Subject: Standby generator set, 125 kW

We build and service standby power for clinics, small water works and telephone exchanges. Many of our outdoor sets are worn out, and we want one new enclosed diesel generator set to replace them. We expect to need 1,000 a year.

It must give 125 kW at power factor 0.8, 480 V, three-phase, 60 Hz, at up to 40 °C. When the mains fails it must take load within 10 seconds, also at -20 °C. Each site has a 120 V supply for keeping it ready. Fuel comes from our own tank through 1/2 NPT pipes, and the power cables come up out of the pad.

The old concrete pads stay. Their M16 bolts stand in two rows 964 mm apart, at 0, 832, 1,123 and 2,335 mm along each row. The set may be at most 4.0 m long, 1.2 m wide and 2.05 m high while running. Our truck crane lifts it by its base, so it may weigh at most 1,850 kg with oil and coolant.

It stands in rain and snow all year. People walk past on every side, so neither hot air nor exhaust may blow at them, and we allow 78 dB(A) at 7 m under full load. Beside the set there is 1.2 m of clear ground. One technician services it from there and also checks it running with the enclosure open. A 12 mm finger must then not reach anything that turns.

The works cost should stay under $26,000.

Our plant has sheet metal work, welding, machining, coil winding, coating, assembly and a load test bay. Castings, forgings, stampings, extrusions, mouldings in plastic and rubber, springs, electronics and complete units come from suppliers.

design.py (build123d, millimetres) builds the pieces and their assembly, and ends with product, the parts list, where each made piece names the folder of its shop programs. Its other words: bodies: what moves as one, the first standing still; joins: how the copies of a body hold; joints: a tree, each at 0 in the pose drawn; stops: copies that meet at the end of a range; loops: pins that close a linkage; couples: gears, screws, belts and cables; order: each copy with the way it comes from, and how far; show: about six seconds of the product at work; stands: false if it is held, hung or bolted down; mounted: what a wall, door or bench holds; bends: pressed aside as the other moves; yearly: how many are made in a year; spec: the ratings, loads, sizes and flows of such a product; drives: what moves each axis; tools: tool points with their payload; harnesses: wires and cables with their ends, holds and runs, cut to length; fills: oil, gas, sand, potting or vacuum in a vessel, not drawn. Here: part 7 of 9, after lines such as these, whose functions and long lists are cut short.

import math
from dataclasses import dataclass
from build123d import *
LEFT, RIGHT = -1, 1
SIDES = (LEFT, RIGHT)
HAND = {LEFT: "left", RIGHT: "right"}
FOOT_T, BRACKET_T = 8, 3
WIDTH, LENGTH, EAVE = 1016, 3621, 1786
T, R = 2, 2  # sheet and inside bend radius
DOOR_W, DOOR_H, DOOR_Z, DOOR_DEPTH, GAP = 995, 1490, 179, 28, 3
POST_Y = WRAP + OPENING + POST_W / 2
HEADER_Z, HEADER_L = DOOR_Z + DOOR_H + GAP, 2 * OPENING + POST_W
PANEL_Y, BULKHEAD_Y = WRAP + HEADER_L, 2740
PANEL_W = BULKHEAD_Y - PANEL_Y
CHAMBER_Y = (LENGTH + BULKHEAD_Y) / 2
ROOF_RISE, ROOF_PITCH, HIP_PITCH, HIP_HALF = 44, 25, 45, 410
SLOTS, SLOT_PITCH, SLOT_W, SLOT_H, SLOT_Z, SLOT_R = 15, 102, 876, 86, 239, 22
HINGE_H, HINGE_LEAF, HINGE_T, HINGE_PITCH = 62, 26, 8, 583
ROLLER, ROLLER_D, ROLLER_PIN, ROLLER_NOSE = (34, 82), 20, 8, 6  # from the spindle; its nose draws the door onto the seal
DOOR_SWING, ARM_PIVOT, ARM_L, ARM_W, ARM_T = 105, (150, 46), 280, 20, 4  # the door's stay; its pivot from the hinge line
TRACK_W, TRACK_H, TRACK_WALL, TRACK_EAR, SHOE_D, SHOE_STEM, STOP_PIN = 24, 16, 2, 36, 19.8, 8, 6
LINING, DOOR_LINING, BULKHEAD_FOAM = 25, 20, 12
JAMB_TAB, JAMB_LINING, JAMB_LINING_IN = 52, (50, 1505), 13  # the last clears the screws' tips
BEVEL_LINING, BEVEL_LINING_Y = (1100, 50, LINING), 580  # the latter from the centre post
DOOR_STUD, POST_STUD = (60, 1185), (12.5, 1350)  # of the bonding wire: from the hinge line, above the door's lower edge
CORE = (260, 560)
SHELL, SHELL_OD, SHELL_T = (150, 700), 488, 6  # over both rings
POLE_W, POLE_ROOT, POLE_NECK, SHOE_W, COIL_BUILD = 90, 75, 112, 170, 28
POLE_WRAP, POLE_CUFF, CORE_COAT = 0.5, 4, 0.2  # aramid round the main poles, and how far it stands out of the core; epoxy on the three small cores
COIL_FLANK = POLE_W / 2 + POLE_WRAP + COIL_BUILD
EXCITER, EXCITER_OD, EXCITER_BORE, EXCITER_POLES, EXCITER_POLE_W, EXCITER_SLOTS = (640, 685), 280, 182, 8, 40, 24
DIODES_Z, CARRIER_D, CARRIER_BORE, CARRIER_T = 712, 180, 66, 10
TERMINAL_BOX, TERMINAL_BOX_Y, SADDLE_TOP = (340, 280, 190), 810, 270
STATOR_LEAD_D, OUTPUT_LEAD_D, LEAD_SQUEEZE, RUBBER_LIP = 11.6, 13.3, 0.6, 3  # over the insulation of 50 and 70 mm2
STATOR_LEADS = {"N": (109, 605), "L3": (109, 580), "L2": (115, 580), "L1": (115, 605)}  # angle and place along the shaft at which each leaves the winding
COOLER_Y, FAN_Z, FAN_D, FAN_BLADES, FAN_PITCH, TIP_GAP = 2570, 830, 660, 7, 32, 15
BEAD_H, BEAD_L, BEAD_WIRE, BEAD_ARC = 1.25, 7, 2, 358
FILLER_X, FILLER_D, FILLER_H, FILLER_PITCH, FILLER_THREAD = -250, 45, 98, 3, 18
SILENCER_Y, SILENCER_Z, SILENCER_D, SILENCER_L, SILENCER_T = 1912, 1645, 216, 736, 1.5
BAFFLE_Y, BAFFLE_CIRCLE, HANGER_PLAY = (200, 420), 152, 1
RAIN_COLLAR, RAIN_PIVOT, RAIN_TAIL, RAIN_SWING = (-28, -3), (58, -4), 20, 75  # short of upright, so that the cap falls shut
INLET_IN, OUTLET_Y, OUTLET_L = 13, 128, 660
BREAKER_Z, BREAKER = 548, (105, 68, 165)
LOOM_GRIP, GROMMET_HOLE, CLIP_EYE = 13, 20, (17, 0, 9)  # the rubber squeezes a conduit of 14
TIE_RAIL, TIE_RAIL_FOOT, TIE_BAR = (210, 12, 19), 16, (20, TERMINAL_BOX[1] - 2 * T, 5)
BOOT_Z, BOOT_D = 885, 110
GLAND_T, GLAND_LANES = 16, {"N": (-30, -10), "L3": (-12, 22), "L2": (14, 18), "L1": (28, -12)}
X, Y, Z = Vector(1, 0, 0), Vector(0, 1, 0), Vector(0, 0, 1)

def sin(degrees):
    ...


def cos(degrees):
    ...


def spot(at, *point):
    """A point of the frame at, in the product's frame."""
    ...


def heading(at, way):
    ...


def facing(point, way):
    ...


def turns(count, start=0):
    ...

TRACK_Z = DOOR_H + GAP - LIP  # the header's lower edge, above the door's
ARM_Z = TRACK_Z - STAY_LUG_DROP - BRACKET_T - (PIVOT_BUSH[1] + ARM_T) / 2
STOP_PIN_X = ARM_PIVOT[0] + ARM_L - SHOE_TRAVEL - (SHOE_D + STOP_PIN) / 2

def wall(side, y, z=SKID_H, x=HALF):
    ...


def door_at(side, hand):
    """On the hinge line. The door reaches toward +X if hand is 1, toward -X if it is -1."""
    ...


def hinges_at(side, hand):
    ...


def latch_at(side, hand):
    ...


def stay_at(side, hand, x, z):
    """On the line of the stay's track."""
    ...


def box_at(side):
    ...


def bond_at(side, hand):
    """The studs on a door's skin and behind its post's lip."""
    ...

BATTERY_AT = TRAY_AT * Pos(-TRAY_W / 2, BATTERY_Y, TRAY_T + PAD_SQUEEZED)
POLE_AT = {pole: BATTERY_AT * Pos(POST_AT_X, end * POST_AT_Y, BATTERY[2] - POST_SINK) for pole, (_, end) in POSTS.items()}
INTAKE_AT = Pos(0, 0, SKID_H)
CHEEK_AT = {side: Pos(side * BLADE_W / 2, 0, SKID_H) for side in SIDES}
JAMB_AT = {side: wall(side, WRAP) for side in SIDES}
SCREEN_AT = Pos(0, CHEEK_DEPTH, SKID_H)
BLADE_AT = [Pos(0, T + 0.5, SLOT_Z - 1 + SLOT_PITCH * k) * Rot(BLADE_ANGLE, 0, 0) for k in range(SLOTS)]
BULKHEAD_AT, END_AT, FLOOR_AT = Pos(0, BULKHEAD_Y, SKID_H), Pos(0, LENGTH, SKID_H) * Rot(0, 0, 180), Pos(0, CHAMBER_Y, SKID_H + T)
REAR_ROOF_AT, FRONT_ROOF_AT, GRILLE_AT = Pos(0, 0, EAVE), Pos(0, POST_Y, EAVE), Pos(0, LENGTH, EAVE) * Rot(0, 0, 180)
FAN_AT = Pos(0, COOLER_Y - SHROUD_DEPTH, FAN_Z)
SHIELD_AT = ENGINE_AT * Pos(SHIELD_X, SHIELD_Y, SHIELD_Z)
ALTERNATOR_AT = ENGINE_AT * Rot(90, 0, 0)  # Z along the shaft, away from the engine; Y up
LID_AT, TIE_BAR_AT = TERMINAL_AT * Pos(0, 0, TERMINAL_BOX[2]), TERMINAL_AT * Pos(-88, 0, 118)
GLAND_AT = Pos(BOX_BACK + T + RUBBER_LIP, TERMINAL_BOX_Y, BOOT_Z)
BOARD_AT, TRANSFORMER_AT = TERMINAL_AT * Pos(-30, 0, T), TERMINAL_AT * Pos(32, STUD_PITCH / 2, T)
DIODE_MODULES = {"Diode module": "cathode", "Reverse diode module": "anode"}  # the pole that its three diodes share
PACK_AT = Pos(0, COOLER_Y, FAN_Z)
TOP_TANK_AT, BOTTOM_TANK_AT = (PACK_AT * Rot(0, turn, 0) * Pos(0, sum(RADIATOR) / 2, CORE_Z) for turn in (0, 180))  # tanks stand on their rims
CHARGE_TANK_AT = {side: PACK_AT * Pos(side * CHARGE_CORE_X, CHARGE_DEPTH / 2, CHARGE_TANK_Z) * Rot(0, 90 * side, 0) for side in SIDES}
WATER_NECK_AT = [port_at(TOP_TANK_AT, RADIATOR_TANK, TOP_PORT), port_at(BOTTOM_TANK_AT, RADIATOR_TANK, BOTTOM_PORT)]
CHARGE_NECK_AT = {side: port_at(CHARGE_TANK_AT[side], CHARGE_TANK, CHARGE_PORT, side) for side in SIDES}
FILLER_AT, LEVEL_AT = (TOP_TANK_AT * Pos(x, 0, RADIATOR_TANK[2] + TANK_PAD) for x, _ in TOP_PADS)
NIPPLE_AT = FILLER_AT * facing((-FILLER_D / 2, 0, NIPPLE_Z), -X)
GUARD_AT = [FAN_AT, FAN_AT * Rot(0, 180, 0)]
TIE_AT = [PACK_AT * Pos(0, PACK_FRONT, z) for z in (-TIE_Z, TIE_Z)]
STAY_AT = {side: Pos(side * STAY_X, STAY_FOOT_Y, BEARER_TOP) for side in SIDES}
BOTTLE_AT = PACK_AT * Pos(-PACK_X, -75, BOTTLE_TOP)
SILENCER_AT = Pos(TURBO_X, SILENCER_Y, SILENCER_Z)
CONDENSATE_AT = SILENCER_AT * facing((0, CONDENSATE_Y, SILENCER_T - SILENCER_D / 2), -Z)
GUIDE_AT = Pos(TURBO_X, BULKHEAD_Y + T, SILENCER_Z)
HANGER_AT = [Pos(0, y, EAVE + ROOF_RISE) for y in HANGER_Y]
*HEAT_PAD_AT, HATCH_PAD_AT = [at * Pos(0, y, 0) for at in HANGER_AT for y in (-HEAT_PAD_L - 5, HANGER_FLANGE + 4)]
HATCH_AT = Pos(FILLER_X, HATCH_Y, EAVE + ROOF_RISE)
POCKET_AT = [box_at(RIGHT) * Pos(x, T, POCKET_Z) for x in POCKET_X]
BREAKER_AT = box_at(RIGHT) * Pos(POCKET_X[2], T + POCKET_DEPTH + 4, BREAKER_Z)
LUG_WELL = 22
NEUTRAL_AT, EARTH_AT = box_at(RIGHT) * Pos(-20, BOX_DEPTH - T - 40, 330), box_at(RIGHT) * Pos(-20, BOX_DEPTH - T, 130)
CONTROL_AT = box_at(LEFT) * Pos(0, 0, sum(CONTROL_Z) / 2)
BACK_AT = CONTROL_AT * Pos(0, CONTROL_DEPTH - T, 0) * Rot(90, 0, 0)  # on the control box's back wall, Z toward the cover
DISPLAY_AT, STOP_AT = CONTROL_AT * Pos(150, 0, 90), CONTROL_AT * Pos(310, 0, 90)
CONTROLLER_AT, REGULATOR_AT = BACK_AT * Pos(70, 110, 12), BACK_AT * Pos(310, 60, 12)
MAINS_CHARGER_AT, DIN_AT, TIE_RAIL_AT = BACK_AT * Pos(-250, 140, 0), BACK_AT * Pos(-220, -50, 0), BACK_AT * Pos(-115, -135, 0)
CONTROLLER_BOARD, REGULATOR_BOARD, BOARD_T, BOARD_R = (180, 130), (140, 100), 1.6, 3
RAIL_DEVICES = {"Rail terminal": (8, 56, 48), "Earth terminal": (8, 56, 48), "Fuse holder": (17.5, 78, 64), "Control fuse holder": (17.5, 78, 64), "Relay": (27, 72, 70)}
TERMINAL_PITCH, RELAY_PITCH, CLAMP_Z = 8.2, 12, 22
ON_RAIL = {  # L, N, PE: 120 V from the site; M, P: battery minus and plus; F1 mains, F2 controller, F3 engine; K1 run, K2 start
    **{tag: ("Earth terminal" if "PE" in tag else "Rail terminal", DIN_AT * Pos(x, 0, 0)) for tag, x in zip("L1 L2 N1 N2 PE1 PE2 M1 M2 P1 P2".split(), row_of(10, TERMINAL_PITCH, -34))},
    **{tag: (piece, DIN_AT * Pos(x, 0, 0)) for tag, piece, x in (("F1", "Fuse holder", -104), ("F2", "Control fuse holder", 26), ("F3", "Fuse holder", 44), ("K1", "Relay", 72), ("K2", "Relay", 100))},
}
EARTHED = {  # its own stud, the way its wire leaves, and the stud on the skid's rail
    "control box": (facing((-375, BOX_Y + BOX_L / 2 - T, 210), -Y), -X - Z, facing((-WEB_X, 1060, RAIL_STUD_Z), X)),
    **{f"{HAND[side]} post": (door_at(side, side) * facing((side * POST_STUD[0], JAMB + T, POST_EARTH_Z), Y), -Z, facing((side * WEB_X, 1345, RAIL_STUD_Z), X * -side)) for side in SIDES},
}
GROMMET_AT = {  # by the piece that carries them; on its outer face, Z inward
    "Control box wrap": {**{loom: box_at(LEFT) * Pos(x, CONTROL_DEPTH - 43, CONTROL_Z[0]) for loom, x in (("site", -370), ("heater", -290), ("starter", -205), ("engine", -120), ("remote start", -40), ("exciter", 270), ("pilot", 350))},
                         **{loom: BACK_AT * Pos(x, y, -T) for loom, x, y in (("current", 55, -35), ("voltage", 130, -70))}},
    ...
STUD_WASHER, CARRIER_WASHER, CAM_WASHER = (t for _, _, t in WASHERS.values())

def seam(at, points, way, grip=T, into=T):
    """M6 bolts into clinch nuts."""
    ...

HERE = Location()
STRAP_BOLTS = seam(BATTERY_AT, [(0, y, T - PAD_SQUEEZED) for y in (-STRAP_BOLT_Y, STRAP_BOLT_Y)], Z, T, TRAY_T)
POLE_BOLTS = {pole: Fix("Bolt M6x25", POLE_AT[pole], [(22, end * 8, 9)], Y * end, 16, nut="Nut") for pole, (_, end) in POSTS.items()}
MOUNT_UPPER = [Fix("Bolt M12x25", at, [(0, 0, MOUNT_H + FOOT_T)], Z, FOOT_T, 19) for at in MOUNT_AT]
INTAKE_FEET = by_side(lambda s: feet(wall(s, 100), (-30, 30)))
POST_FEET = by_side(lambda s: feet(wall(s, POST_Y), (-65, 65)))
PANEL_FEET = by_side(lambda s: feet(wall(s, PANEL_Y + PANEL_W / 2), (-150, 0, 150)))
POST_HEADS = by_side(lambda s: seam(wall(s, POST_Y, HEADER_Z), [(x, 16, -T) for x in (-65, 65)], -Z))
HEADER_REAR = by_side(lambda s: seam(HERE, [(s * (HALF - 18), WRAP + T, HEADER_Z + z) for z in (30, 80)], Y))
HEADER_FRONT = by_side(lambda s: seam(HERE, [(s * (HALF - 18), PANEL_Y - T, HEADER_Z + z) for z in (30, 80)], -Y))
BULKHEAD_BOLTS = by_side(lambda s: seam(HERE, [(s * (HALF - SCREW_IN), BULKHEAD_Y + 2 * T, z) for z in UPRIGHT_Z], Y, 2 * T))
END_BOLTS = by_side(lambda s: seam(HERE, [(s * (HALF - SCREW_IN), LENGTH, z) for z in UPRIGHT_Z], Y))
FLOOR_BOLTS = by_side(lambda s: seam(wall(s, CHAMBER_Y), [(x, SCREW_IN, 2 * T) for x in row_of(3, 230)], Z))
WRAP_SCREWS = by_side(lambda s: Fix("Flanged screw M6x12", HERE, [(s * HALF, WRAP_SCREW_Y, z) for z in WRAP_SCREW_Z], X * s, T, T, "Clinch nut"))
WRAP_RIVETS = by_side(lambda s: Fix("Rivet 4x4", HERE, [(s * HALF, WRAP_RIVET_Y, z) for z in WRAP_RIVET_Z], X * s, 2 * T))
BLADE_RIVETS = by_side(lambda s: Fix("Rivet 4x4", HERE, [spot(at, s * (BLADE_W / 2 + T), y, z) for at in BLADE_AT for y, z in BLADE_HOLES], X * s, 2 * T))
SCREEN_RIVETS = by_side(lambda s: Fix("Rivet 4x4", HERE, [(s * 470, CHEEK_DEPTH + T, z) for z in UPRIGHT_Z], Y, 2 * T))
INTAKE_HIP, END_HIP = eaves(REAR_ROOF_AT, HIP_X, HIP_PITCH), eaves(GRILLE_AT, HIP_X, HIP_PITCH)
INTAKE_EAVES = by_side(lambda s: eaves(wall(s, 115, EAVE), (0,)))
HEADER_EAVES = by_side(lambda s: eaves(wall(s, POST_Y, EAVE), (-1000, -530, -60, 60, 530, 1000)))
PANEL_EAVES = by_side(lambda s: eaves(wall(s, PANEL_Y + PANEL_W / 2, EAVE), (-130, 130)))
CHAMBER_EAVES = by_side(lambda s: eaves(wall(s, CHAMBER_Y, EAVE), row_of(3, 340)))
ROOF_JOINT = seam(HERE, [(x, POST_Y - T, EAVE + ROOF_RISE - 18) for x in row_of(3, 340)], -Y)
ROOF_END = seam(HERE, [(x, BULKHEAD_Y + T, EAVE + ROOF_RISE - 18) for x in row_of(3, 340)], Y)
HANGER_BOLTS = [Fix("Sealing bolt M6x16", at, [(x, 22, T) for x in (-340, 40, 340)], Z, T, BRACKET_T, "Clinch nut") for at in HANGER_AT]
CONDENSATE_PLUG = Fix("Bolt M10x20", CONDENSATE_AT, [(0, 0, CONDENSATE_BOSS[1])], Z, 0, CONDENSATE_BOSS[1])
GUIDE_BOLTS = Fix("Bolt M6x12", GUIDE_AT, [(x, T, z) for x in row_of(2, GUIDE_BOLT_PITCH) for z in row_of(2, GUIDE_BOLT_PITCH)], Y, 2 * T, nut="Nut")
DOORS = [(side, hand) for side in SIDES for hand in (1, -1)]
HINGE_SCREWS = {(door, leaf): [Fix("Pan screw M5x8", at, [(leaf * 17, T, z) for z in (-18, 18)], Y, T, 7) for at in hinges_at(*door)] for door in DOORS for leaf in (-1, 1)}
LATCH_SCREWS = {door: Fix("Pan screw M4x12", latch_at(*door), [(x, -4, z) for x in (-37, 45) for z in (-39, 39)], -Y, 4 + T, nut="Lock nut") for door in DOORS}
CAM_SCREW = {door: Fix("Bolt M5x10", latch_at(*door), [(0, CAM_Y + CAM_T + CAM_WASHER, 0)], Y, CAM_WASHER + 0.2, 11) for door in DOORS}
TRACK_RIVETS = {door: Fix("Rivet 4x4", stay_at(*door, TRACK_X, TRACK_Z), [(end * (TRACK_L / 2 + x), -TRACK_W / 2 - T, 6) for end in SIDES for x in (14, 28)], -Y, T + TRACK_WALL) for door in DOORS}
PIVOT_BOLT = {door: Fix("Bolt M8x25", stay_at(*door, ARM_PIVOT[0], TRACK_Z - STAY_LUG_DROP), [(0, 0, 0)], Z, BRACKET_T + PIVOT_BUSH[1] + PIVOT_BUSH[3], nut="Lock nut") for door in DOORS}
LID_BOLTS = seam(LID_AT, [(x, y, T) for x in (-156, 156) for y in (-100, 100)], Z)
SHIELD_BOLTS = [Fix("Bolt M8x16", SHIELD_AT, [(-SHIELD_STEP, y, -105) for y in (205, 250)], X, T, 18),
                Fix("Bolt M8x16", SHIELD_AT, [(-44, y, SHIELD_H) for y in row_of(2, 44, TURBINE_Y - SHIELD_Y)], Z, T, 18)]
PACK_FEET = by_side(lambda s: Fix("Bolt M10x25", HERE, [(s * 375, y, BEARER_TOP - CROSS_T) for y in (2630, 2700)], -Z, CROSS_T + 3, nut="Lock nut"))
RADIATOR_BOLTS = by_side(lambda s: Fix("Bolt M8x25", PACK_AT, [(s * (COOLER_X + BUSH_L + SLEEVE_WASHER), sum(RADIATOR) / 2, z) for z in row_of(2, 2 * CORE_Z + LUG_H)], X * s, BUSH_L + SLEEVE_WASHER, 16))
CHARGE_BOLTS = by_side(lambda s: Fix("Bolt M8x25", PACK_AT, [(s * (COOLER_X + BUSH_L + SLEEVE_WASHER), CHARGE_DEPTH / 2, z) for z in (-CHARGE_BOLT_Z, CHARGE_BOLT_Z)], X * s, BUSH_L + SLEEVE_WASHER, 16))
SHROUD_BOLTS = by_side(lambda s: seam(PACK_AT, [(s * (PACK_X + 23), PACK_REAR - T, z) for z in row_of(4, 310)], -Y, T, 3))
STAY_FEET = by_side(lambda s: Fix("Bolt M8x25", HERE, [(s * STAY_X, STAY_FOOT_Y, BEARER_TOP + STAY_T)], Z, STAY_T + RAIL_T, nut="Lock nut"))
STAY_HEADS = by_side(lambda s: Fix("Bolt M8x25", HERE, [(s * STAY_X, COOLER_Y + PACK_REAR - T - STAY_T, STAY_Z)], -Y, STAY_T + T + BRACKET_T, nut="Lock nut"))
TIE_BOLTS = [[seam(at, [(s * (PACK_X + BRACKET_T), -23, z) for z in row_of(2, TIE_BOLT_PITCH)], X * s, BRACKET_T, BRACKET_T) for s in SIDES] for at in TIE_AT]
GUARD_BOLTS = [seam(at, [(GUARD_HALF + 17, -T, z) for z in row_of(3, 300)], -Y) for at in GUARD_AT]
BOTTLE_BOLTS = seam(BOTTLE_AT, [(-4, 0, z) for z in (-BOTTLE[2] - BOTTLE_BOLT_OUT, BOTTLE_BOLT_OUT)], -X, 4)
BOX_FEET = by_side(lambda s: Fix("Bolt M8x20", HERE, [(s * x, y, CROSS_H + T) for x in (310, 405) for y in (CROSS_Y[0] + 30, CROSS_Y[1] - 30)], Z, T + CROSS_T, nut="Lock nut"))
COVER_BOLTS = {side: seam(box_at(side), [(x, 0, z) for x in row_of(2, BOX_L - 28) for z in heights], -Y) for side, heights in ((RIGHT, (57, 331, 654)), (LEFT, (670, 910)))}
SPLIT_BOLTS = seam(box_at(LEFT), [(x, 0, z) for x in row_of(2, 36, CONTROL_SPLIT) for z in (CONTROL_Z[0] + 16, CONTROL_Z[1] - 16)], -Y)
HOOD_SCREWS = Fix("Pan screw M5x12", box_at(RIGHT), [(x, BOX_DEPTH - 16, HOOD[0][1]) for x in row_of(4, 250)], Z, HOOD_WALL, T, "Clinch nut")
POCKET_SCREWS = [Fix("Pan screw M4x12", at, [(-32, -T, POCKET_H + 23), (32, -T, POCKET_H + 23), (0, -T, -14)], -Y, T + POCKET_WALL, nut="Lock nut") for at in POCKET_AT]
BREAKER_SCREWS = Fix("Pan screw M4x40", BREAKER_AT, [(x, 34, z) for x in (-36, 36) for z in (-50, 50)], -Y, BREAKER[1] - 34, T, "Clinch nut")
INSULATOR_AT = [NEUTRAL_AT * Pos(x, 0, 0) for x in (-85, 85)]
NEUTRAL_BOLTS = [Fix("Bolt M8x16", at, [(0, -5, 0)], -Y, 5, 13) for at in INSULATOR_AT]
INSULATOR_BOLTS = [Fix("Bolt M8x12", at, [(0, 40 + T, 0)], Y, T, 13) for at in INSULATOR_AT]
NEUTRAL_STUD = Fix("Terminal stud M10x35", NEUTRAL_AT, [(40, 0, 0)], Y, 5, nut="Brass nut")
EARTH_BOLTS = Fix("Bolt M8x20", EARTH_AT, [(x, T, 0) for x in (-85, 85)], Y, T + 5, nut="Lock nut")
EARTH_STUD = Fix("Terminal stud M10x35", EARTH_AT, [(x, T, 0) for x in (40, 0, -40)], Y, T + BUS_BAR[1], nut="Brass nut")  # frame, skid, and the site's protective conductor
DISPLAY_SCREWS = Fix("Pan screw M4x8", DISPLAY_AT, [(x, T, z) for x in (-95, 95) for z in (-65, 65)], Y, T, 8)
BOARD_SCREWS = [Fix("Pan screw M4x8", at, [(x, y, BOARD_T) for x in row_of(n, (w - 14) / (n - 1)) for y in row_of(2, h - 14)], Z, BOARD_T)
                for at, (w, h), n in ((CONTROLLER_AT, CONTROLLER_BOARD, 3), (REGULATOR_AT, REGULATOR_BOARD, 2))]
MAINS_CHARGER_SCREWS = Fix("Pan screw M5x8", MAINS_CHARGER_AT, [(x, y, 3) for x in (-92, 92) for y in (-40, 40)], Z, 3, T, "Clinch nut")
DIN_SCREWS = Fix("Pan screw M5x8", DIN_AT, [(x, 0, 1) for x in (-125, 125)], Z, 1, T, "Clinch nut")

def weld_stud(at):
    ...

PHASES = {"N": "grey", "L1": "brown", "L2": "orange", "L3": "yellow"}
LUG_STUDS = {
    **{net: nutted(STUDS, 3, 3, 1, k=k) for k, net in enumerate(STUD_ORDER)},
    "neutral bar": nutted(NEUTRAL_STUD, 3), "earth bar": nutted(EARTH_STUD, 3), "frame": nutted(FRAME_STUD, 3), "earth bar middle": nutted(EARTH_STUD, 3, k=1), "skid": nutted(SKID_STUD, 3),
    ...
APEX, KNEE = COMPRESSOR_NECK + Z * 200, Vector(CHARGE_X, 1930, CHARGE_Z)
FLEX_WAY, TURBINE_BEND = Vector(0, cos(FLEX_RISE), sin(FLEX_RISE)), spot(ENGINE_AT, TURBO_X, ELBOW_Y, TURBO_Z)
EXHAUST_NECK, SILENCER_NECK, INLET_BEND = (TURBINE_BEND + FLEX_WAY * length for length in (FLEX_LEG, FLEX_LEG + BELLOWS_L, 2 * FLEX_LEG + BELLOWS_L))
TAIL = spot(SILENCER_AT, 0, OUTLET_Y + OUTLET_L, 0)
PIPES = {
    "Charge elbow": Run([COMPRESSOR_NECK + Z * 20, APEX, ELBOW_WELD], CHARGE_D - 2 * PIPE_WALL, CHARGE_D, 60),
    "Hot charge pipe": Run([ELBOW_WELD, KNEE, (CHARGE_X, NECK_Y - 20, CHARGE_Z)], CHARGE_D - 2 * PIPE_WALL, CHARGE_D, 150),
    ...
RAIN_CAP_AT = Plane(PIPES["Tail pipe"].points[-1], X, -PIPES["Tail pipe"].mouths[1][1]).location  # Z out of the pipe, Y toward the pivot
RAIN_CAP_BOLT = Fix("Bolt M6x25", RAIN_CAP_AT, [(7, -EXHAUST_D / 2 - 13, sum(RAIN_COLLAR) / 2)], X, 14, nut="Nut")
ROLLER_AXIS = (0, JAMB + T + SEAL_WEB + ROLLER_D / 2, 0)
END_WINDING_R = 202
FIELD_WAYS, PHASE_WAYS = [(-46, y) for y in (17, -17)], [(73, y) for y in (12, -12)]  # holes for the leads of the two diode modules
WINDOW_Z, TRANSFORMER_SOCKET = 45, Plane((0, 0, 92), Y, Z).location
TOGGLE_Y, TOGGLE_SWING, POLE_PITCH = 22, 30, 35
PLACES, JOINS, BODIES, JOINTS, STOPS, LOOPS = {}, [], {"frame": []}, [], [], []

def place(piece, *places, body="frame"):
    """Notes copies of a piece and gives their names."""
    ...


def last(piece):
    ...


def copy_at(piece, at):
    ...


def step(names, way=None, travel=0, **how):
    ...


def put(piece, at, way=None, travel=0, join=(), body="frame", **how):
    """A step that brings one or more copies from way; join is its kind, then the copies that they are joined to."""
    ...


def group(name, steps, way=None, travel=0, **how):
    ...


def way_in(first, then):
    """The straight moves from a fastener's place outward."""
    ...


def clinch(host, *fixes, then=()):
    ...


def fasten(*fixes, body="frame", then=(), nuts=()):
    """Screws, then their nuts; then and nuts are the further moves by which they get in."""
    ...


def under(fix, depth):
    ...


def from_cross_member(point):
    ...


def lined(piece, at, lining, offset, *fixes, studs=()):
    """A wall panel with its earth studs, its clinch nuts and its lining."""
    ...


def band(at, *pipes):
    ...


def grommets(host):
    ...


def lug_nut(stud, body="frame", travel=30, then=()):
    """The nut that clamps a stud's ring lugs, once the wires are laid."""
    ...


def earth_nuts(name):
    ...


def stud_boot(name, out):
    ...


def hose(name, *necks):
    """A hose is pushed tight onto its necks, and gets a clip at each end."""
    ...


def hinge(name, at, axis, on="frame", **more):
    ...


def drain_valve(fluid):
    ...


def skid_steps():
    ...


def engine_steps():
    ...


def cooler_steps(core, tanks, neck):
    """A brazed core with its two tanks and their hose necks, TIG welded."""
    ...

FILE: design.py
def cooling_pack_steps():
    bushes = lambda side: put("Cooler bush", [at for fix in (RADIATOR_BOLTS, CHARGE_BOLTS) for at in under(fix[side], fix[side].grip)], X * side, 20, ("snap", f"Cooler post {HAND[side]}-1"))
    post = lambda side: put(f"Cooler post {HAND[side]}", PACK_AT) + clinch(f"Cooler post {HAND[side]}-1", SHROUD_BOLTS[side]) + bushes(side)
    hung = lambda bolts: [s for side, fix in bolts.items() for s in put("Bush sleeve", under(fix, fix.grip), X * side, 40) + fasten(fix)]
    radiator_tanks = zip(("Radiator top tank", "Radiator bottom tank"), (TOP_TANK_AT, BOTTOM_TANK_AT), WATER_NECK_AT)
    charge_tanks = [(f"Charge tank {HAND[side]}", CHARGE_TANK_AT[side], CHARGE_NECK_AT[side]) for side in SIDES]
    return [
        *cooler_steps("Radiator core", radiator_tanks, "Water neck"), *put("Filler neck", FILLER_AT, Z, 20, ("weld", "Radiator top tank-1")),
        *put("Overflow nipple", NIPPLE_AT, -X, 20), *put("Radiator cap", FILLER_AT * Pos(0, 0, FILLER_H), Z, 50), *put("Level switch", LEVEL_AT, Z, 50), *drain_valve("coolant"),
        *[s for side in SIDES for s in group(f"{HAND[side]} cooler post", post(side), X * side, 90)], *hung(RADIATOR_BOLTS),
        *[s for k, (at, bolts) in enumerate(zip(TIE_AT, TIE_BOLTS), 1) for s in group(f"cooler tie {k}", put("Cooler tie", at) + clinch(f"Cooler tie-{k}", *bolts), Y, 60) + fasten(*bolts)],
        *group("charge cooler", cooler_steps("Charge cooler core", charge_tanks, "Charge neck"), -Y, 130), *hung(CHARGE_BOLTS),
        *group("shroud", put("Fan shroud", FAN_AT) + clinch("Fan shroud-1", BOTTLE_BOLTS, *GUARD_BOLTS), -Y, 70), *fasten(*SHROUD_BOLTS.values()),
        *put("Overflow bottle", BOTTLE_AT, -X, 60), *fasten(BOTTLE_BOLTS), *hose("Overflow hose", "Overflow bottle-1", "Overflow nipple-1"),
    ]


def bead(pipe, end):
    mouth, way = PIPES[pipe].mouths[end]
    return put("Bead ring", facing(mouth + way * BEAD_L / 2, way), -way, BEAD_L, ("weld", f"{pipe}-1"))


def plumbing_steps():
    engine, turbo = "Engine block-1", "Engine turbocharger-1"
    hot_pipe = put("Hot charge pipe", PIPES["Hot charge pipe"].at) + put("Charge elbow", PIPES["Charge elbow"].at, (APEX - KNEE).normalized(), 30, ("weld", "Hot charge pipe-1"))  # TIG
    hot_pipe += bead("Charge elbow", 0) + bead("Hot charge pipe", 1)
    cold_pipe = put("Cold charge pipe", PIPES["Cold charge pipe"].at) + bead("Cold charge pipe", 0) + bead("Cold charge pipe", 1)
    return [
        *put("Fan guard", GUARD_AT[0], X, 450), *put("Fan guard", GUARD_AT[1], -X, 450), *fasten(*GUARD_BOLTS),
        *[s for side, at in STAY_AT.items() for s in put("Cooler stay", at, path=way_in(Z * 30, [X * side * 120]))], *fasten(*STAY_FEET.values(), *STAY_HEADS.values()),
        *hose("Top hose", engine, "Water neck-1"), *hose("Bottom hose", engine, "Water neck-2"),
        *hose("Hot cooler hose", "Charge neck-2", "Hot charge pipe-1"), *group("hot pipe", hot_pipe, -Y, 50),
        *hose("Turbo hose", turbo, "Charge elbow-1"),
        *hose("Cold cooler hose", "Charge neck-1", "Cold charge pipe-1"), *group("cold pipe", cold_pipe, -Y, 50),
        *hose("Manifold hose", engine, "Cold charge pipe-1"),
        *hose("Heater feed hose", "Coolant heater-1", engine), *hose("Heater return hose", "Coolant heater-1", engine),
        *hose("Fuel feed hose", "Fuel union-1", engine), *hose("Fuel return hose", "Fuel union-2", engine), *hose("Breather hose", engine, "Breather union-1"),
        *hose("Oil drain hose", "Drain valve-1", "Drain elbow-1"), *hose("Coolant drain hose", "Drain valve-2", "Drain elbow-2"),
        *band(facing(EXHAUST_NECK, FLEX_WAY), turbo, "Exhaust bellows-1"), *put("Exhaust bellows", facing(EXHAUST_NECK, FLEX_WAY), FLEX_WAY, 50),
        *put("Heat shield", SHIELD_AT, X, 150), *fasten(*SHIELD_BOLTS),
    ]


def box_steps(side, wrap, ends):
    """A box's wrap with its two ends, which get their clinch nuts and are MAG welded to it."""
    at, cover = box_at(side), COVER_BOLTS[side]
    steps = put(wrap, at)
    for way, end in zip((-1, 1), ends):
        steps += put(end, at, Y * way, 40, ("weld", last(wrap)))
    for way, end in zip((-1, 1), ends):
        steps += clinch(last(end), seam(at, [p for p in cover.points if p[0] * side * way > 0], cover.way), then=[Y * -way * 40])
    return steps


def breaker_box_steps():
    hinge("breaker", spot(BREAKER_AT, 0, TOGGLE_Y, 0), -Y, range=[0, TOGGLE_SWING], holds_by=["Breaker case-1", "Breaker toggle-1"])
    STOPS.extend({"joint": "breaker", "at": end, "between": ["Breaker toggle-1", "Breaker case-1"]} for end in (0, TOGGLE_SWING))
    return [
        *box_steps(RIGHT, "Breaker box wrap", ("Breaker box rear end", "Breaker box front end")), *clinch("Breaker box wrap-1", HOOD_SCREWS),
        *group("breaker bracket", put("Breaker bracket", BREAKER_AT, join=("weld", "Breaker box wrap-1")) + clinch("Breaker bracket-1", BREAKER_SCREWS), X, 200),
        *step(place("Breaker case", BREAKER_AT) + place("Breaker toggle", BREAKER_AT, body="breaker"), X, 150), *fasten(BREAKER_SCREWS),
        *put("Bar insulator", INSULATOR_AT, X, 170), *fasten(*INSULATOR_BOLTS),
        *group("neutral bar", put("Bus bar", NEUTRAL_AT) + fasten(NEUTRAL_STUD), X, 170), *put("Bus bar", EARTH_AT, X, 170), *fasten(EARTH_BOLTS, EARTH_STUD, *NEUTRAL_BOLTS),
    ]


def control_box_steps():
    wrap = "Control box wrap-1"
    return [
        *box_steps(LEFT, "Control box wrap", ("Control box rear leg", "Control box front leg")), *clinch(wrap, MAINS_CHARGER_SCREWS, DIN_SCREWS),
        *clinch(wrap, SPLIT_BOLTS, then=lambda point: [Z * (CONTROL_AT.position.Z - point.Z)]),
        *put("Standoff M4x14", [at * Pos(0, 0, -14 - BOARD_T) for fix in BOARD_SCREWS for at in fix.places], X, 20, ("press", wrap)),
        *put("Steel weld stud M5x12", EARTHED["control box"][0], -Y, 40, ("weld", "Control box front leg-1")),
        *put("Tie rail", TIE_RAIL_AT, -X, 170, ("weld", wrap)), *grommets("Control box wrap"), *grommets("Control box front leg"),
        *put("Controller board", CONTROLLER_AT, -X, 170), *put("Regulator board", REGULATOR_AT, -X, 170), *fasten(*BOARD_SCREWS),
        *put("Battery charger", MAINS_CHARGER_AT, -X, 170), *put("DIN rail", DIN_AT, -X, 170), *fasten(MAINS_CHARGER_SCREWS, DIN_SCREWS),
        *[s for piece, at in ON_RAIL.values() for s in put(piece, at, -X, 170, ("snap", "DIN rail-1"))],
        *[s for net in "LNMP" for s in put("Terminal bridge", ON_RAIL[f"{net}1"][1] * Pos(0, 0, RAIL_DEVICES["Rail terminal"][2]), -X, 130,
                                           ("press", *[copy_at(*ON_RAIL[f"{net}{k}"]) for k in (1, 2)]))],
    ]


def electrics_steps():
    return [
        *group("breaker box", breaker_box_steps(), path=[[0, 0, 40], [300, 0, 0]]), *group("control box", control_box_steps(), Z, 1000),
        *fasten(*BOX_FEET.values(), nuts=from_cross_member), *earth_nuts("control box"),
        *put("Cable boot", Pos(TERMINAL_BOX[0] / 2, TERMINAL_BOX_Y, BOOT_Z), join=("snap", "Terminal box-1", "Breaker box wrap-1"), in_place="threaded"),
        *put("Lead gland", GLAND_AT, X, 30, ("press", "Cable boot-1")),
        *put("Battery", BATTERY_AT, path=[[0, 0, 80], [300, 0, 0]]), *put("Battery strap", BATTERY_AT, Z, 200), *fasten(STRAP_BOLTS, then=[Z * 200]),
        *[s for pole, at in POLE_AT.items() for s in group(f"{pole} pole", put(f"Post clamp {pole}", at, join=("clamp", "Battery-1")) + fasten(POLE_BOLTS[pole]), Z, 40)],
        *[s for stud in LUG_STUDS.values() for s in lug_nut(stud)], *put("Terminal lid", LID_AT, Z, 40), *fasten(LID_BOLTS),
        *stud_boot("charging", X - Z), *stud_boot("starter", X), *put("Pole cover", POLE_AT["plus"], Z, 60, ("press", "Post clamp plus-1")),
        *put("Battery jacket", BATTERY_AT, join=("tie", "Battery-1"), in_place="tied"),  # laced round it
        *put("Breaker box hood", box_at(RIGHT), Z, 290), *fasten(HOOD_SCREWS),
        *group("breaker cover", put("Breaker box cover", box_at(RIGHT)) + put("Blank pocket", POCKET_AT[:2], -X, 20) + put("Breaker pocket", POCKET_AT[2], -X, 20) + fasten(*POCKET_SCREWS),
               path=[[15, 0, 0], [0, 0, 14], [120, 0, 0]]),
        *group("control cover", [
            *put("Control box cover", CONTROL_AT), *put("Display", DISPLAY_AT, -X, 40), *fasten(DISPLAY_SCREWS),
            *put("Stop button", STOP_AT, -X, 60), *put("Stop button nut", STOP_AT, X, 60)], -X, 100),
        *put("Service cover", CONTROL_AT, -X, 100), *fasten(*COVER_BOLTS.values(), SPLIT_BOLTS),
    ]


def intake_steps():
    louvre = put("Intake cheek left", CHEEK_AT[LEFT]) + put("Intake blade", BLADE_AT, X, 30) + fasten(BLADE_RIVETS[LEFT])
    louvre += put("Intake cheek right", CHEEK_AT[RIGHT], X, 30) + fasten(BLADE_RIVETS[RIGHT])
    louvre += put("Blade lining", BLADE_AT, heading(BLADE_AT[0], -Y), 130)
    JOINS.extend([f"Blade lining-{k + 1}", f"Intake blade-{k + 1}", "glue"] for k in range(SLOTS))
    louvre += put("Intake screen", SCREEN_AT, Y, 30) + fasten(*SCREEN_RIVETS.values())
    caps = [s for side in SIDES for s in put(f"Corner cap {HAND[side]}", REAR_ROOF_AT, Z, 40, ("weld", "Intake hood-1"))]  # TIG, from inside
    steps = put("Intake hood", INTAKE_AT) + caps + clinch("Intake hood-1", INTAKE_HIP, *INTAKE_FEET.values(), *INTAKE_EAVES.values())
    steps += group("louvre", louvre, Y, 180) + fasten(*WRAP_RIVETS.values())
    for side in SIDES:
        jamb = f"Corner jamb {HAND[side]}"
        steps += group(jamb.lower(), put(jamb, JAMB_AT[side]) + clinch(last(jamb), WRAP_SCREWS[side], HEADER_REAR[side]), Y, 70) + fasten(WRAP_SCREWS[side])
    return steps


JACKETS = {"Rear jacket": 500, "Middle jacket": 900, "Front jacket": 500}  # grams


def silencer_steps():
    at, shell = SILENCER_AT, ("weld", "Silencer shell-1")
    core = put("Silencer outlet", at * Pos(0, OUTLET_Y, 0))
    for piece, y, way, travel in (("Silencer baffle", BAFFLE_Y[0], -Y, 80), ("Silencer baffle", BAFFLE_Y[1], Y, 320), ("Silencer front head", SILENCER_L - 6, Y, 60)):
        core += put(piece, at * Pos(0, y, 0), way, travel, ("weld", "Silencer outlet-1"))
    JOINS.append(["Silencer front head-1", "Silencer shell-1", "weld"])
    return [
        *put("Silencer shell", at), *group("silencer core", core, Y, 640), *put("Silencer rear head", at * Pos(0, 4, 0), -Y, 20, shell),
        *put("Silencer hanger", HANGER_AT[1], Y, 260, shell), *put("Silencer inlet", PIPES["Silencer inlet"].at, -Z, 40, shell),
        *put("Condensate boss", CONDENSATE_AT, -Z, 20, shell), *fasten(CONDENSATE_PLUG), *put("Sliding hanger", HANGER_AT[0], -Y, 200),
        *clinch("Sliding hanger-1", HANGER_BOLTS[0]), *clinch("Silencer hanger-1", HANGER_BOLTS[1]),
        *[s for name in JACKETS for s in put(name, at, join=("tie", "Silencer shell-1"), in_place="wound")],
    ]

def wall_steps():
    steps = group("intake", intake_steps(), -Y, 220) + fasten(*INTAKE_FEET.values())
    for side in SIDES:
        name, out = HAND[side], X * side
        nuts = [fix[side] for fix in (PANEL_FEET, PANEL_EAVES, HEADER_FRONT, BULKHEAD_BOLTS)]
        studs = [bond_at(side, hand)[1] for hand in (1, -1)] + [EARTHED[f"{name} post"][0]]
        steps += group(f"{name} post", lined("Centre post", wall(side, POST_Y), "Post lining", 0, POST_FEET[side], studs=studs), out, 60) + fasten(POST_FEET[side]) + earth_nuts(f"{name} post")
        steps += group(f"{name} panel", lined(f"Side panel {name}", wall(side, PANEL_Y), "Side lining", side * PANEL_W / 2, *nuts), out, 60) + fasten(PANEL_FEET[side])
        beam = put("Header", wall(side, POST_Y, HEADER_Z)) + clinch(last("Header"), POST_HEADS[side], HEADER_EAVES[side])
        steps += group(f"{name} header", beam + stay_steps(side, 1) + stay_steps(side, -1), Z, 200)
        steps += fasten(POST_HEADS[side], then=[Z * -24, out * -50]) + fasten(HEADER_REAR[side], HEADER_FRONT[side], then=[out * -50])
        lining_at = JAMB_AT[side] * Pos(-side * (JAMB_LINING[0] / 2 + T), JAMB_LINING_IN, 0)
        steps += put("Jamb lining", lining_at, -out, 45, ("glue", f"Corner jamb {name}-1"))
        steps += put("Corner lining", lining_at * Pos(-side * JAMB_LINING_IN / 2, 0, 0), -out, 45, ("glue", last("Jamb lining")))
    bulkhead = put("Bulkhead", BULKHEAD_AT) + put("Bulkhead seal", Pos(0, BULKHEAD_Y, FAN_Z), -Y, 20, ("glue", "Bulkhead-1"))
    return steps + group("bulkhead", bulkhead + put("Tail pipe guide", GUIDE_AT, Y, 20) + fasten(GUIDE_BOLTS), Y, 200)


def chamber_side_steps(side):
    name, at = f"Chamber side {HAND[side]}", wall(side, CHAMBER_Y)
    panel = put(name, at) + clinch(last(name), END_BOLTS[side], FLOOR_BOLTS[side], CHAMBER_EAVES[side])
    return group(name.lower(), panel, X * side, 60) + fasten(BULKHEAD_BOLTS[side], then=[X * -side * 50])


def chamber_steps():
    steps = chamber_side_steps(LEFT) + put("Chamber floor", FLOOR_AT, X, 60) + chamber_side_steps(RIGHT) + fasten(*FLOOR_BOLTS.values(), then=lambda point: [X * -point.X])
    for side in SIDES:
        steps += put("Chamber side lining", wall(side, CHAMBER_Y) * Pos(0, T, 0), X * -side, 60, ("glue", f"Chamber side {HAND[side]}-1"))
    return steps


def rain_cap_steps():
    collar, flap = place("Rain cap collar", RAIN_CAP_AT) + place("Rain cap flap", RAIN_CAP_AT, body="rain cap")
    hinge("rain cap", spot(RAIN_CAP_AT, 0, *RAIN_PIVOT), heading(RAIN_CAP_AT, -X), range=[0, RAIN_SWING], holds_by="load")
    STOPS.extend({"joint": "rain cap", "at": end, "between": [flap, seat]} for end, seat in ((0, "Tail pipe-1"), (RAIN_SWING, collar)))
    JOINS.append([collar, "Tail pipe-1", "clamp"])
    return step([collar, flap], heading(RAIN_CAP_AT, Z), 40) + fasten(RAIN_CAP_BOLT)


def roof_steps():
    roof = put("Front roof", FRONT_ROOF_AT) + clinch("Front roof-1", ROOF_JOINT, ROOF_END) + put("Rear roof", REAR_ROOF_AT, -Y, 30) + fasten(ROOF_JOINT)
    roof += put("Roof heat pad", HEAT_PAD_AT, -Z, 60, ("glue", "Front roof-1")) + put("Hatch heat pad", HATCH_PAD_AT, -Z, 60, ("glue", "Front roof-1"))
    roof += group("silencer", silencer_steps(), -Z, 60) + fasten(*HANGER_BOLTS)
    roof += put("Rear roof lining", REAR_ROOF_AT * Pos(0, 0, ROOF_RISE), -Z, 60, ("glue", "Rear roof-1"))
    roof += put("Hip lining", REAR_ROOF_AT * Pos(0, 0, ROOF_RISE), -Z, 60, ("glue", "Rear roof-1"))
    roof += put("Front roof lining", FRONT_ROOF_AT * Pos(0, 0, ROOF_RISE), -Z, 60, ("glue", "Front roof-1"))
    for end, strip, name in ((-1, "Bevel lining", "Rear roof-1"), (1, "Bevel heat pad", "Front roof-1")):
        roof += put(strip, [wall(side, POST_Y + end * BEVEL_LINING_Y, EAVE) * Rot(ROOF_PITCH, 0, 0) for side in SIDES], -Z, 60, ("glue", name))
    return [
        *group("roof", roof, Z, 420), *fasten(INTAKE_HIP, ROOF_END, *[fix[side] for fix in (INTAKE_EAVES, HEADER_EAVES, PANEL_EAVES) for side in SIDES]),
        *band(facing(SILENCER_NECK, FLEX_WAY), "Exhaust bellows-1", "Silencer inlet-1"),
        *band(facing(TAIL, Y), "Silencer outlet-1", "Tail pipe-1"), *put("Tail pipe", PIPES["Tail pipe"].at, Y, 100), *rain_cap_steps(),
        *group("chamber end", lined("Chamber end", END_AT, "Chamber end lining", 0, END_HIP), Y, 60), *fasten(*END_BOLTS.values()),
        *put("Discharge grille", GRILLE_AT, Z, 60), *fasten(END_HIP, *CHAMBER_EAVES.values()),
        *[s for y, sheet in ((POST_Y, "Rear roof-1"), (BULKHEAD_Y + T / 2, "Discharge grille-1")) for s in put("Seam cap", Pos(0, y, EAVE), Z, 60, ("glue", "Front roof-1", sheet))],
        *put("Filler hatch", HATCH_AT, Z, 20, ("snap", "Front roof-1")),
    ]


def door_name(side, hand):
    return f"{HAND[side]} {'front' if side == hand else 'rear'}"


def stay_steps(side, hand):
    """The friction stay behind the header's lip: it holds the door at any angle, and ends its swing."""
    (door, arm), rivets = (f"{door_name(side, hand)} {part}" for part in ("door", "stay")), TRACK_RIVETS[side, hand]
    shoe_at, arm_at = stay_at(side, hand, ARM_PIVOT[0] + ARM_L, TRACK_Z), stay_at(side, hand, ARM_PIVOT[0], ARM_Z) * Rot(0, 0, 90 - 90 * hand)
    hinge(arm, spot(arm_at, 0, 0, ARM_T / 2), Z * hand, on=door)
    LOOPS.append({"between": ["frame", arm], "type": "slot", "at": list(spot(shoe_at, 0, 0, TRACK_H / 2)), "axis": list(Z), "along": list(Y)})
    unit = place("Stay track", rivets.at) + place("Stay shoe", shoe_at, body=arm) + place("Stay arm", arm_at, body=arm)
    pin = put("Stay stop pin", stay_at(side, hand, STOP_PIN_X, TRACK_Z + TRACK_H / 2), X * -side, 30, ("press", unit[0]))
    return group(arm, step(unit) + pin, X * -side, 40) + fasten(rivets)


def door_steps(side, hand):
    key, at, lock = (side, hand), door_at(side, hand), latch_at(side, hand)
    (door, latch, roller), out = (f"{door_name(*key)} {part}" for part in ("door", "latch", "roller")), X * side
    steps = put(f"Door {door_name(*key)}", at, body=door)
    panel, (door_stud, post_stud) = last(f"Door {door_name(*key)}"), bond_at(*key)
    steps += put("Weld stud M5x12", door_stud, -out, 30, ("weld", panel), door)
    steps += put("Stay lug", PIVOT_BOLT[key].at, -out, 40, ("weld", panel), door)
    steps += step([name for part in ("housing", "lock", "barrel") for name in place(f"Latch {part}", lock, body=door)] + place("Latch handle", lock, body=latch), out, 50)
    steps += fasten(LATCH_SCREWS[key], body=door)
    for pivot in hinges_at(*key):
        steps += step(place("Hinge door leaf", pivot, body=door) + place("Hinge post leaf", pivot), out, 10)
    steps += fasten(*HINGE_SCREWS[key, 1], body=door)
    steps += put(f"Door lining {HAND[side]}", at * Pos(0, T + DOOR_LINING / 2, 0) * Rot(0, 0, 90 - 90 * hand), -out, 60, ("glue", panel), door)
    pin = spot(at, 0, -HINGE_T, DOOR_H / 2)
    shoe, track, stop = (f"Stay {part}-{DOORS.index(key) + 1}" for part in ("shoe", "track", "stop pin"))
    hinge(door, pin, Z * -hand, range=[0, DOOR_SWING], after={latch: 90}, holds_by=[shoe, track])
    hinge(latch, lock.position, -out, on=door, range=[0, 90], holds_by=[last("Latch housing"), last("Latch handle")])
    STOPS.append({"joint": door, "at": DOOR_SWING, "between": [shoe, stop]})
    STOPS.extend({"joint": latch, "at": end, "between": [last("Latch handle"), last("Latch housing")]} for end in (0, 90))
    hung = put(f"Door seal {HAND[-hand]}-hand", at, join=("glue", f"Door sill-{DOORS.index(key) + 1}"), in_place="wound")
    hung += group(door, steps, out, 70) + fasten(*HINGE_SCREWS[key, -1], then=[out * -50])
    hung += [s for stud, body in ((door_stud, door), (post_stud, "frame")) for s in lug_nut(weld_stud(stud), body, 50, [Z * 500])]
    hung += step(place("Latch cam", lock, body=latch) + place("Latch roller", lock, body=roller), path=way_in(out * -10, [Z * 1200]))
    hinge(roller, spot(lock, sum(ROLLER) / 2, *ROLLER_AXIS[1:]), heading(lock, X), on=latch)
    hung += put("Pivot bush", under(PIVOT_BOLT[key], BRACKET_T), body=door, path=way_in(Z * -8, [out * -40, Z * 300])) + fasten(PIVOT_BOLT[key], body=door)
    aside = [heading(lock, X * -20), Z * 1200]
    hung += put("Large washer M5", under(CAM_SCREW[key], CAM_WASHER), body=latch, path=way_in(out * -5, aside))
    return hung + fasten(CAM_SCREW[key], body=latch, then=aside)


ORDER = [
    *skid_steps(),
    *group("engine and alternator", engine_steps(), Z, 300), *fasten(*MOUNT_UPPER),
    *group("cooling pack", cooling_pack_steps(), path=[[0, 0, 5], [0, 600, 0]]), *fasten(*PACK_FEET.values()),
    *plumbing_steps(), *electrics_steps(), *wall_steps(), *chamber_steps(),
    *[s for door in DOORS for s in door_steps(*door)],
    *[s for k, side in enumerate(SIDES, 1) for s in put("Header lining", wall(side, POST_Y, HEADER_Z) * Pos(0, T, 0), X * -side, 45, ("glue", f"Header-{k}"))], *roof_steps(),
]

# ---------------------------------------------------------------- wiring
CONTROLLER, REGULATOR = "Controller board-1", "Regulator board-1"


def xyz(vector):
    return [round(v, 3) for v in vector]


def wire_end(on, by, at, **more):
    """The wires leave along the frame's Z, side by side along its X."""
    return {"on": on, "by": by, "at": xyz(at.position), "out": xyz(heading(at, Z)), "row": xyz(heading(at, X)), **more}


def own_leads(on, at, point, out, row=None, **more):
    """Leads that a winding or a unit brings with it."""
    return wire_end(on, "lead", at * Plane(origin=point, x_dir=row, z_dir=out).location, **more)


def ring_end(on, stud, out, layer=0):
    return {"on": on, "by": f"ring M{stud.d}", "at": xyz(spot(stud.at, 0, 0, sum(stud.lugs[:layer]))), "out": xyz(out.normalized()), "row": xyz(heading(stud.at, Z))}


def lug(name, out, layer=0):
    stud = LUG_STUDS[name]
    return ring_end(stud.on if isinstance(stud.on, str) else copy_at(*stud.on), stud, out, layer)


def clamp(tag, side, x=0):
    """The upper (1) or lower (-1) clamp of a device on the rail."""
    piece, at = ON_RAIL[tag]
    return wire_end(copy_at(piece, at), "ferrule", at * Plane((x, side * RAIL_DEVICES[piece][1] / 2, CLAMP_Z), X, Y * side).location, pitch=RELAY_PITCH)


def header(board, ref):
    return {"board": board, "ref": ref}


def grommet(host, loom):
    at = GROMMET_AT[host][loom]
    return {"by": copy_at("Grommet", at), "at": xyz(spot(at, 0, 0, T / 2)), "along": xyz(heading(at, Z))}


def box_grommets(loom):
    return {name: grommet(host, loom) for name, host in (("box", "Control box wrap"), ("leg", "Control box front leg")) if loom in GROMMET_AT[host]}


def clip(at):
    return {"by": copy_at("Loom clip", at), "at": xyz(spot(at, *CLIP_EYE)), "along": xyz(heading(at, Y))}


def breakout(point, along):
    return {"at": xyz(point), "along": xyz(along)}


def stuck(by, on, point, along):
    return {"by": by, "on": on, **breakout(point, along)}


def tie_base(x, y, along=Z):
    """A self-adhesive mount on the back wall of the control box."""
    return stuck("tape", "Control box wrap-1", spot(BACK_AT, x, y, 3.2), along)


def rail_tie(x, lean):
    """A cable tie on the control box's rail; the wires come down across it, leaning toward their grommet."""
    return {"tie": "Tie rail-1", **breakout(spot(TIE_RAIL_AT, x, 0, TIE_RAIL[2] + 2.2), heading(TIE_RAIL_AT, (sin(lean), -cos(lean), 0)))}


def bar_tie(y, d, lean=0):
    """A cable tie round the terminal box's bar and a bundle of d."""
    return {"tie": "Tie bar-1", **breakout(spot(TIE_BAR_AT, 0, y, TIE_BAR[2] + d / 2), Vector(sin(lean), cos(lean), 0))}


def route(*via, at=HERE, **more):
    """Ends and holds in turn, each with the free length to the next and the points, in the frame at, that the fitter leads it through."""
    return {"via": [xyz(spot(at, *stop)) if isinstance(stop, tuple) else stop for stop in via], **more}


def conduit(*via):
    return route(*via, cover="conduit 10")


def in_box(*via, **more):
    return route(*via, at=BACK_AT, **more)


def harness(name, after, ends, holds, runs, wires):
    return {"name": name, "after": after, "ends": ends, "holds": holds, "runs": runs, "wires": wires}


def lead(name, after, wire, start, end, *via, at=HERE, **holds):
    """A harness of one wire."""
    net, *kind = wire
    return harness(name, after, {"a": start, "b": end}, holds, [route("a", *via, "b", at=at)], [[net, "a.1", "b.1", *kind]])


def rotor_wiring():
    """Exciter armature, diode modules, and the four field coils in series: finish to finish and start to start, so that the poles are N, S, N, S."""
    at, after, wire = ALTERNATOR_AT, "@exciter rotor", ("4 mm2 silicone", 38)
    module = lambda k, side: wire_end(last(list(DIODE_MODULES)[k - 1]), "screw", at * Plane((22 * side, 180 - 120 * k, DIODES_Z + CARRIER_T + 20), Y, X * side).location, pitch=7.5, amps=70)
    varnish = lambda k: stuck("glue", "Exciter rotor core-1", spot(at, *FIELD_WAYS[k], EXCITER[1] - 5) - X * 3.4, Y)
    bandage = lambda side: stuck("tape", "Shaft-1", spot(at, -40, 15 * side, 612), Y)
    way = lambda k: [(*FIELD_WAYS[k], DIODES_Z + z) for z in (CARRIER_T + 5, -5)]
    finish = lambda k, side: own_leads(f"Field coil-{k + 1}", at * turns(4)[k], (102, side * COIL_FLANK, CORE[1] - 15), Y * side)  # from the outer layer
    start = lambda k, y: own_leads(f"Field coil-{k + 1}", at * turns(4)[k], (POLE_ROOT + POLE_WRAP, y, CORE[1] + 22), -X)  # from under the coil
    return [
        *[harness(f"Exciter armature {k}", after, {"a": own_leads("Exciter rotor winding-1", at, (x, y, EXCITER[1] + 20), Z, X, pitch=3.6), "b": module(k, 1)}, {},
                  [route("a", 98, (x, y, DIODES_Z + CARRIER_T + 3), "b", at=at)], [[f"E{n}", f"a.{n}", f"b.{n}", "2.5 mm2 PTFE", 22] for n in (1, 2, 3)]) for k, (x, y) in enumerate(PHASE_WAYS, 1)],
        lead("Field plus", after, ("R+", *wire), module(1, -1), start(1, 28), 125, *way(0), "core", 71, "shaft", 79, at=at, core=varnish(0), shaft=bandage(1)),
        lead("Field minus", after, ("R-", *wire), module(2, -1), start(2, 20), 125, *way(1), "core", 71, "shaft", 55, at=at, core=varnish(1), shaft=bandage(-1)),
        lead("Field link 1", after, ("R1", *wire), finish(1, -1), finish(0, 1), 45),
        lead("Field link 2", after, ("R2", *wire), start(0, -38), start(3, 38), 60),
        lead("Field link 3", after, ("R3", *wire), finish(3, -1), finish(2, 1), 45),
    ]


def stator_lead(net, *via):
    """From the end winding, through its hole in the bush, to its stud."""
    angle, z = STATOR_LEADS[net]
    turn = ALTERNATOR_AT * Rot(0, 0, angle)
    bush = {"by": "Lead bush-1", **breakout(spot(turn, (SHELL_OD - SHELL_T) / 2, 0, z), heading(turn, X))}
    return lead(f"Stator {net}", "Current transformer-1", (net, f"50 mm2 {PHASES[net]} silicone 600 V", 188), own_leads("Stator winding-1", turn, (END_WINDING_R, 0, z), X), lug(net, -X), 39, "bush", *via, bush=bush)


def output_lead(net, free, end, *via):
    """From a stud of the terminal board, through the current transformer and the boot to its hole in the gland, and on to its terminal."""
    window = (60, LUG_STUDS[net].at.position.Y, TRANSFORMER_AT.position.Z + WINDOW_Z)
    hole = spot(GLAND_AT, (RUBBER_LIP - GLAND_T) / 2, *GLAND_LANES[net])
    return lead(f"Output {net}", "Lead gland-1", (net, f"70 mm2 {PHASES[net]} silicone 600 V", 188), lug(net, X, 1), end, free, window, (165, hole.Y, hole.Z), "gland", *via,
                gland={"by": "Lead gland-1", **breakout(hole, X)})


def breaker_lug(pole):
    return wire_end("Breaker case-1", "screw", BREAKER_AT * Pos((pole - 1) * POLE_PITCH, 42, BREAKER[2] / 2 - LUG_WELL), amps=200, mm2=150)


def door_bond(side, hand):
    """Earths a door to its post, in a loop beside the top hinge."""
    door, at = door_name(side, hand), door_at(side, hand)
    ends = [ring_end(copy_at("Weld stud M5x12", stud), weld_stud(stud), out) for stud, out in zip(bond_at(side, hand), (Z, heading(at, X * hand)))]
    return lead(f"Bond {door} door", f"@{door} door", ("PE", "2.5 mm2 green-yellow flex"), *ends, 245, (hand * 100, 45, POST_STUD[1] - 45), at=at)


def skid_bond(name, stud, length):
    """Earths a box or a post to the skid."""
    own, out, rail = EARTHED[name]
    ends = [ring_end(copy_at(piece, at), weld_stud(at), way) for piece, at, way in ((stud, own, out), ("Steel weld stud M5x12", rail, Z))]
    return lead(f"Bond {name}", f"@{name}", ("PE", "2.5 mm2 green-yellow flex"), *ends, length)


def power_wiring():
    return [
        stator_lead("N", 135, (-102, 730, 770)),
        stator_lead("L3", 137, (-102, 770, 770)),
        stator_lead("L2", 240, (-122, 760, 770), (-130, 805, 825)),
        stator_lead("L1", 360, (-122, 738, 770), (-140, 800, 855), (-130, 875, 825)),
        output_lead("N", 345, lug("neutral bar", Z), 425, (350, 730, 780)),
        output_lead("L3", 355, breaker_lug(2), 415, (370, 850, 980), (345, 945, 920)),
        output_lead("L2", 350, breaker_lug(1), 250, (340, 870, 925)),
        output_lead("L1", 345, breaker_lug(0), 141),
        lead("Frame earth", "Cable boot-1", ("PE", "25 mm2 green-yellow flex"), lug("earth bar", -Z), lug("frame", -Z), 375, (300, 700, 175), (260, 740, 145), (212, 778, 200)),
        lead("Skid earth", "Cable boot-1", ("PE", "25 mm2 green-yellow flex"), lug("earth bar middle", -Z), lug("skid", Z), 265),
        skid_bond("control box", "Steel weld stud M5x12", 125), *[skid_bond(f"{HAND[side]} post", "Weld stud M5x12", 130) for side in SIDES],
        lead("Battery plus", "@minus pole", ("B+", "70 mm2 black flex", 95), lug("plus", Y), lug("starter", X), 620, (405, 1900, 410), (370, 1810, 640)),
        lead("Battery minus", "@minus pole", ("GND", "70 mm2 black flex", 95), lug("minus", -X), lug("starter earth", X), 515, (330, 2030, 390), (340, 1880, 560)),
        lead("Charge lead", "@minus pole", ("B+", "25 mm2 black silicone", 95), lug("charging", X - Z), lug("starter", Z, 1), 455, (310, 2030, 890), (275, 1830, 820)),
        *[door_bond(*door) for door in DOORS],
    ]
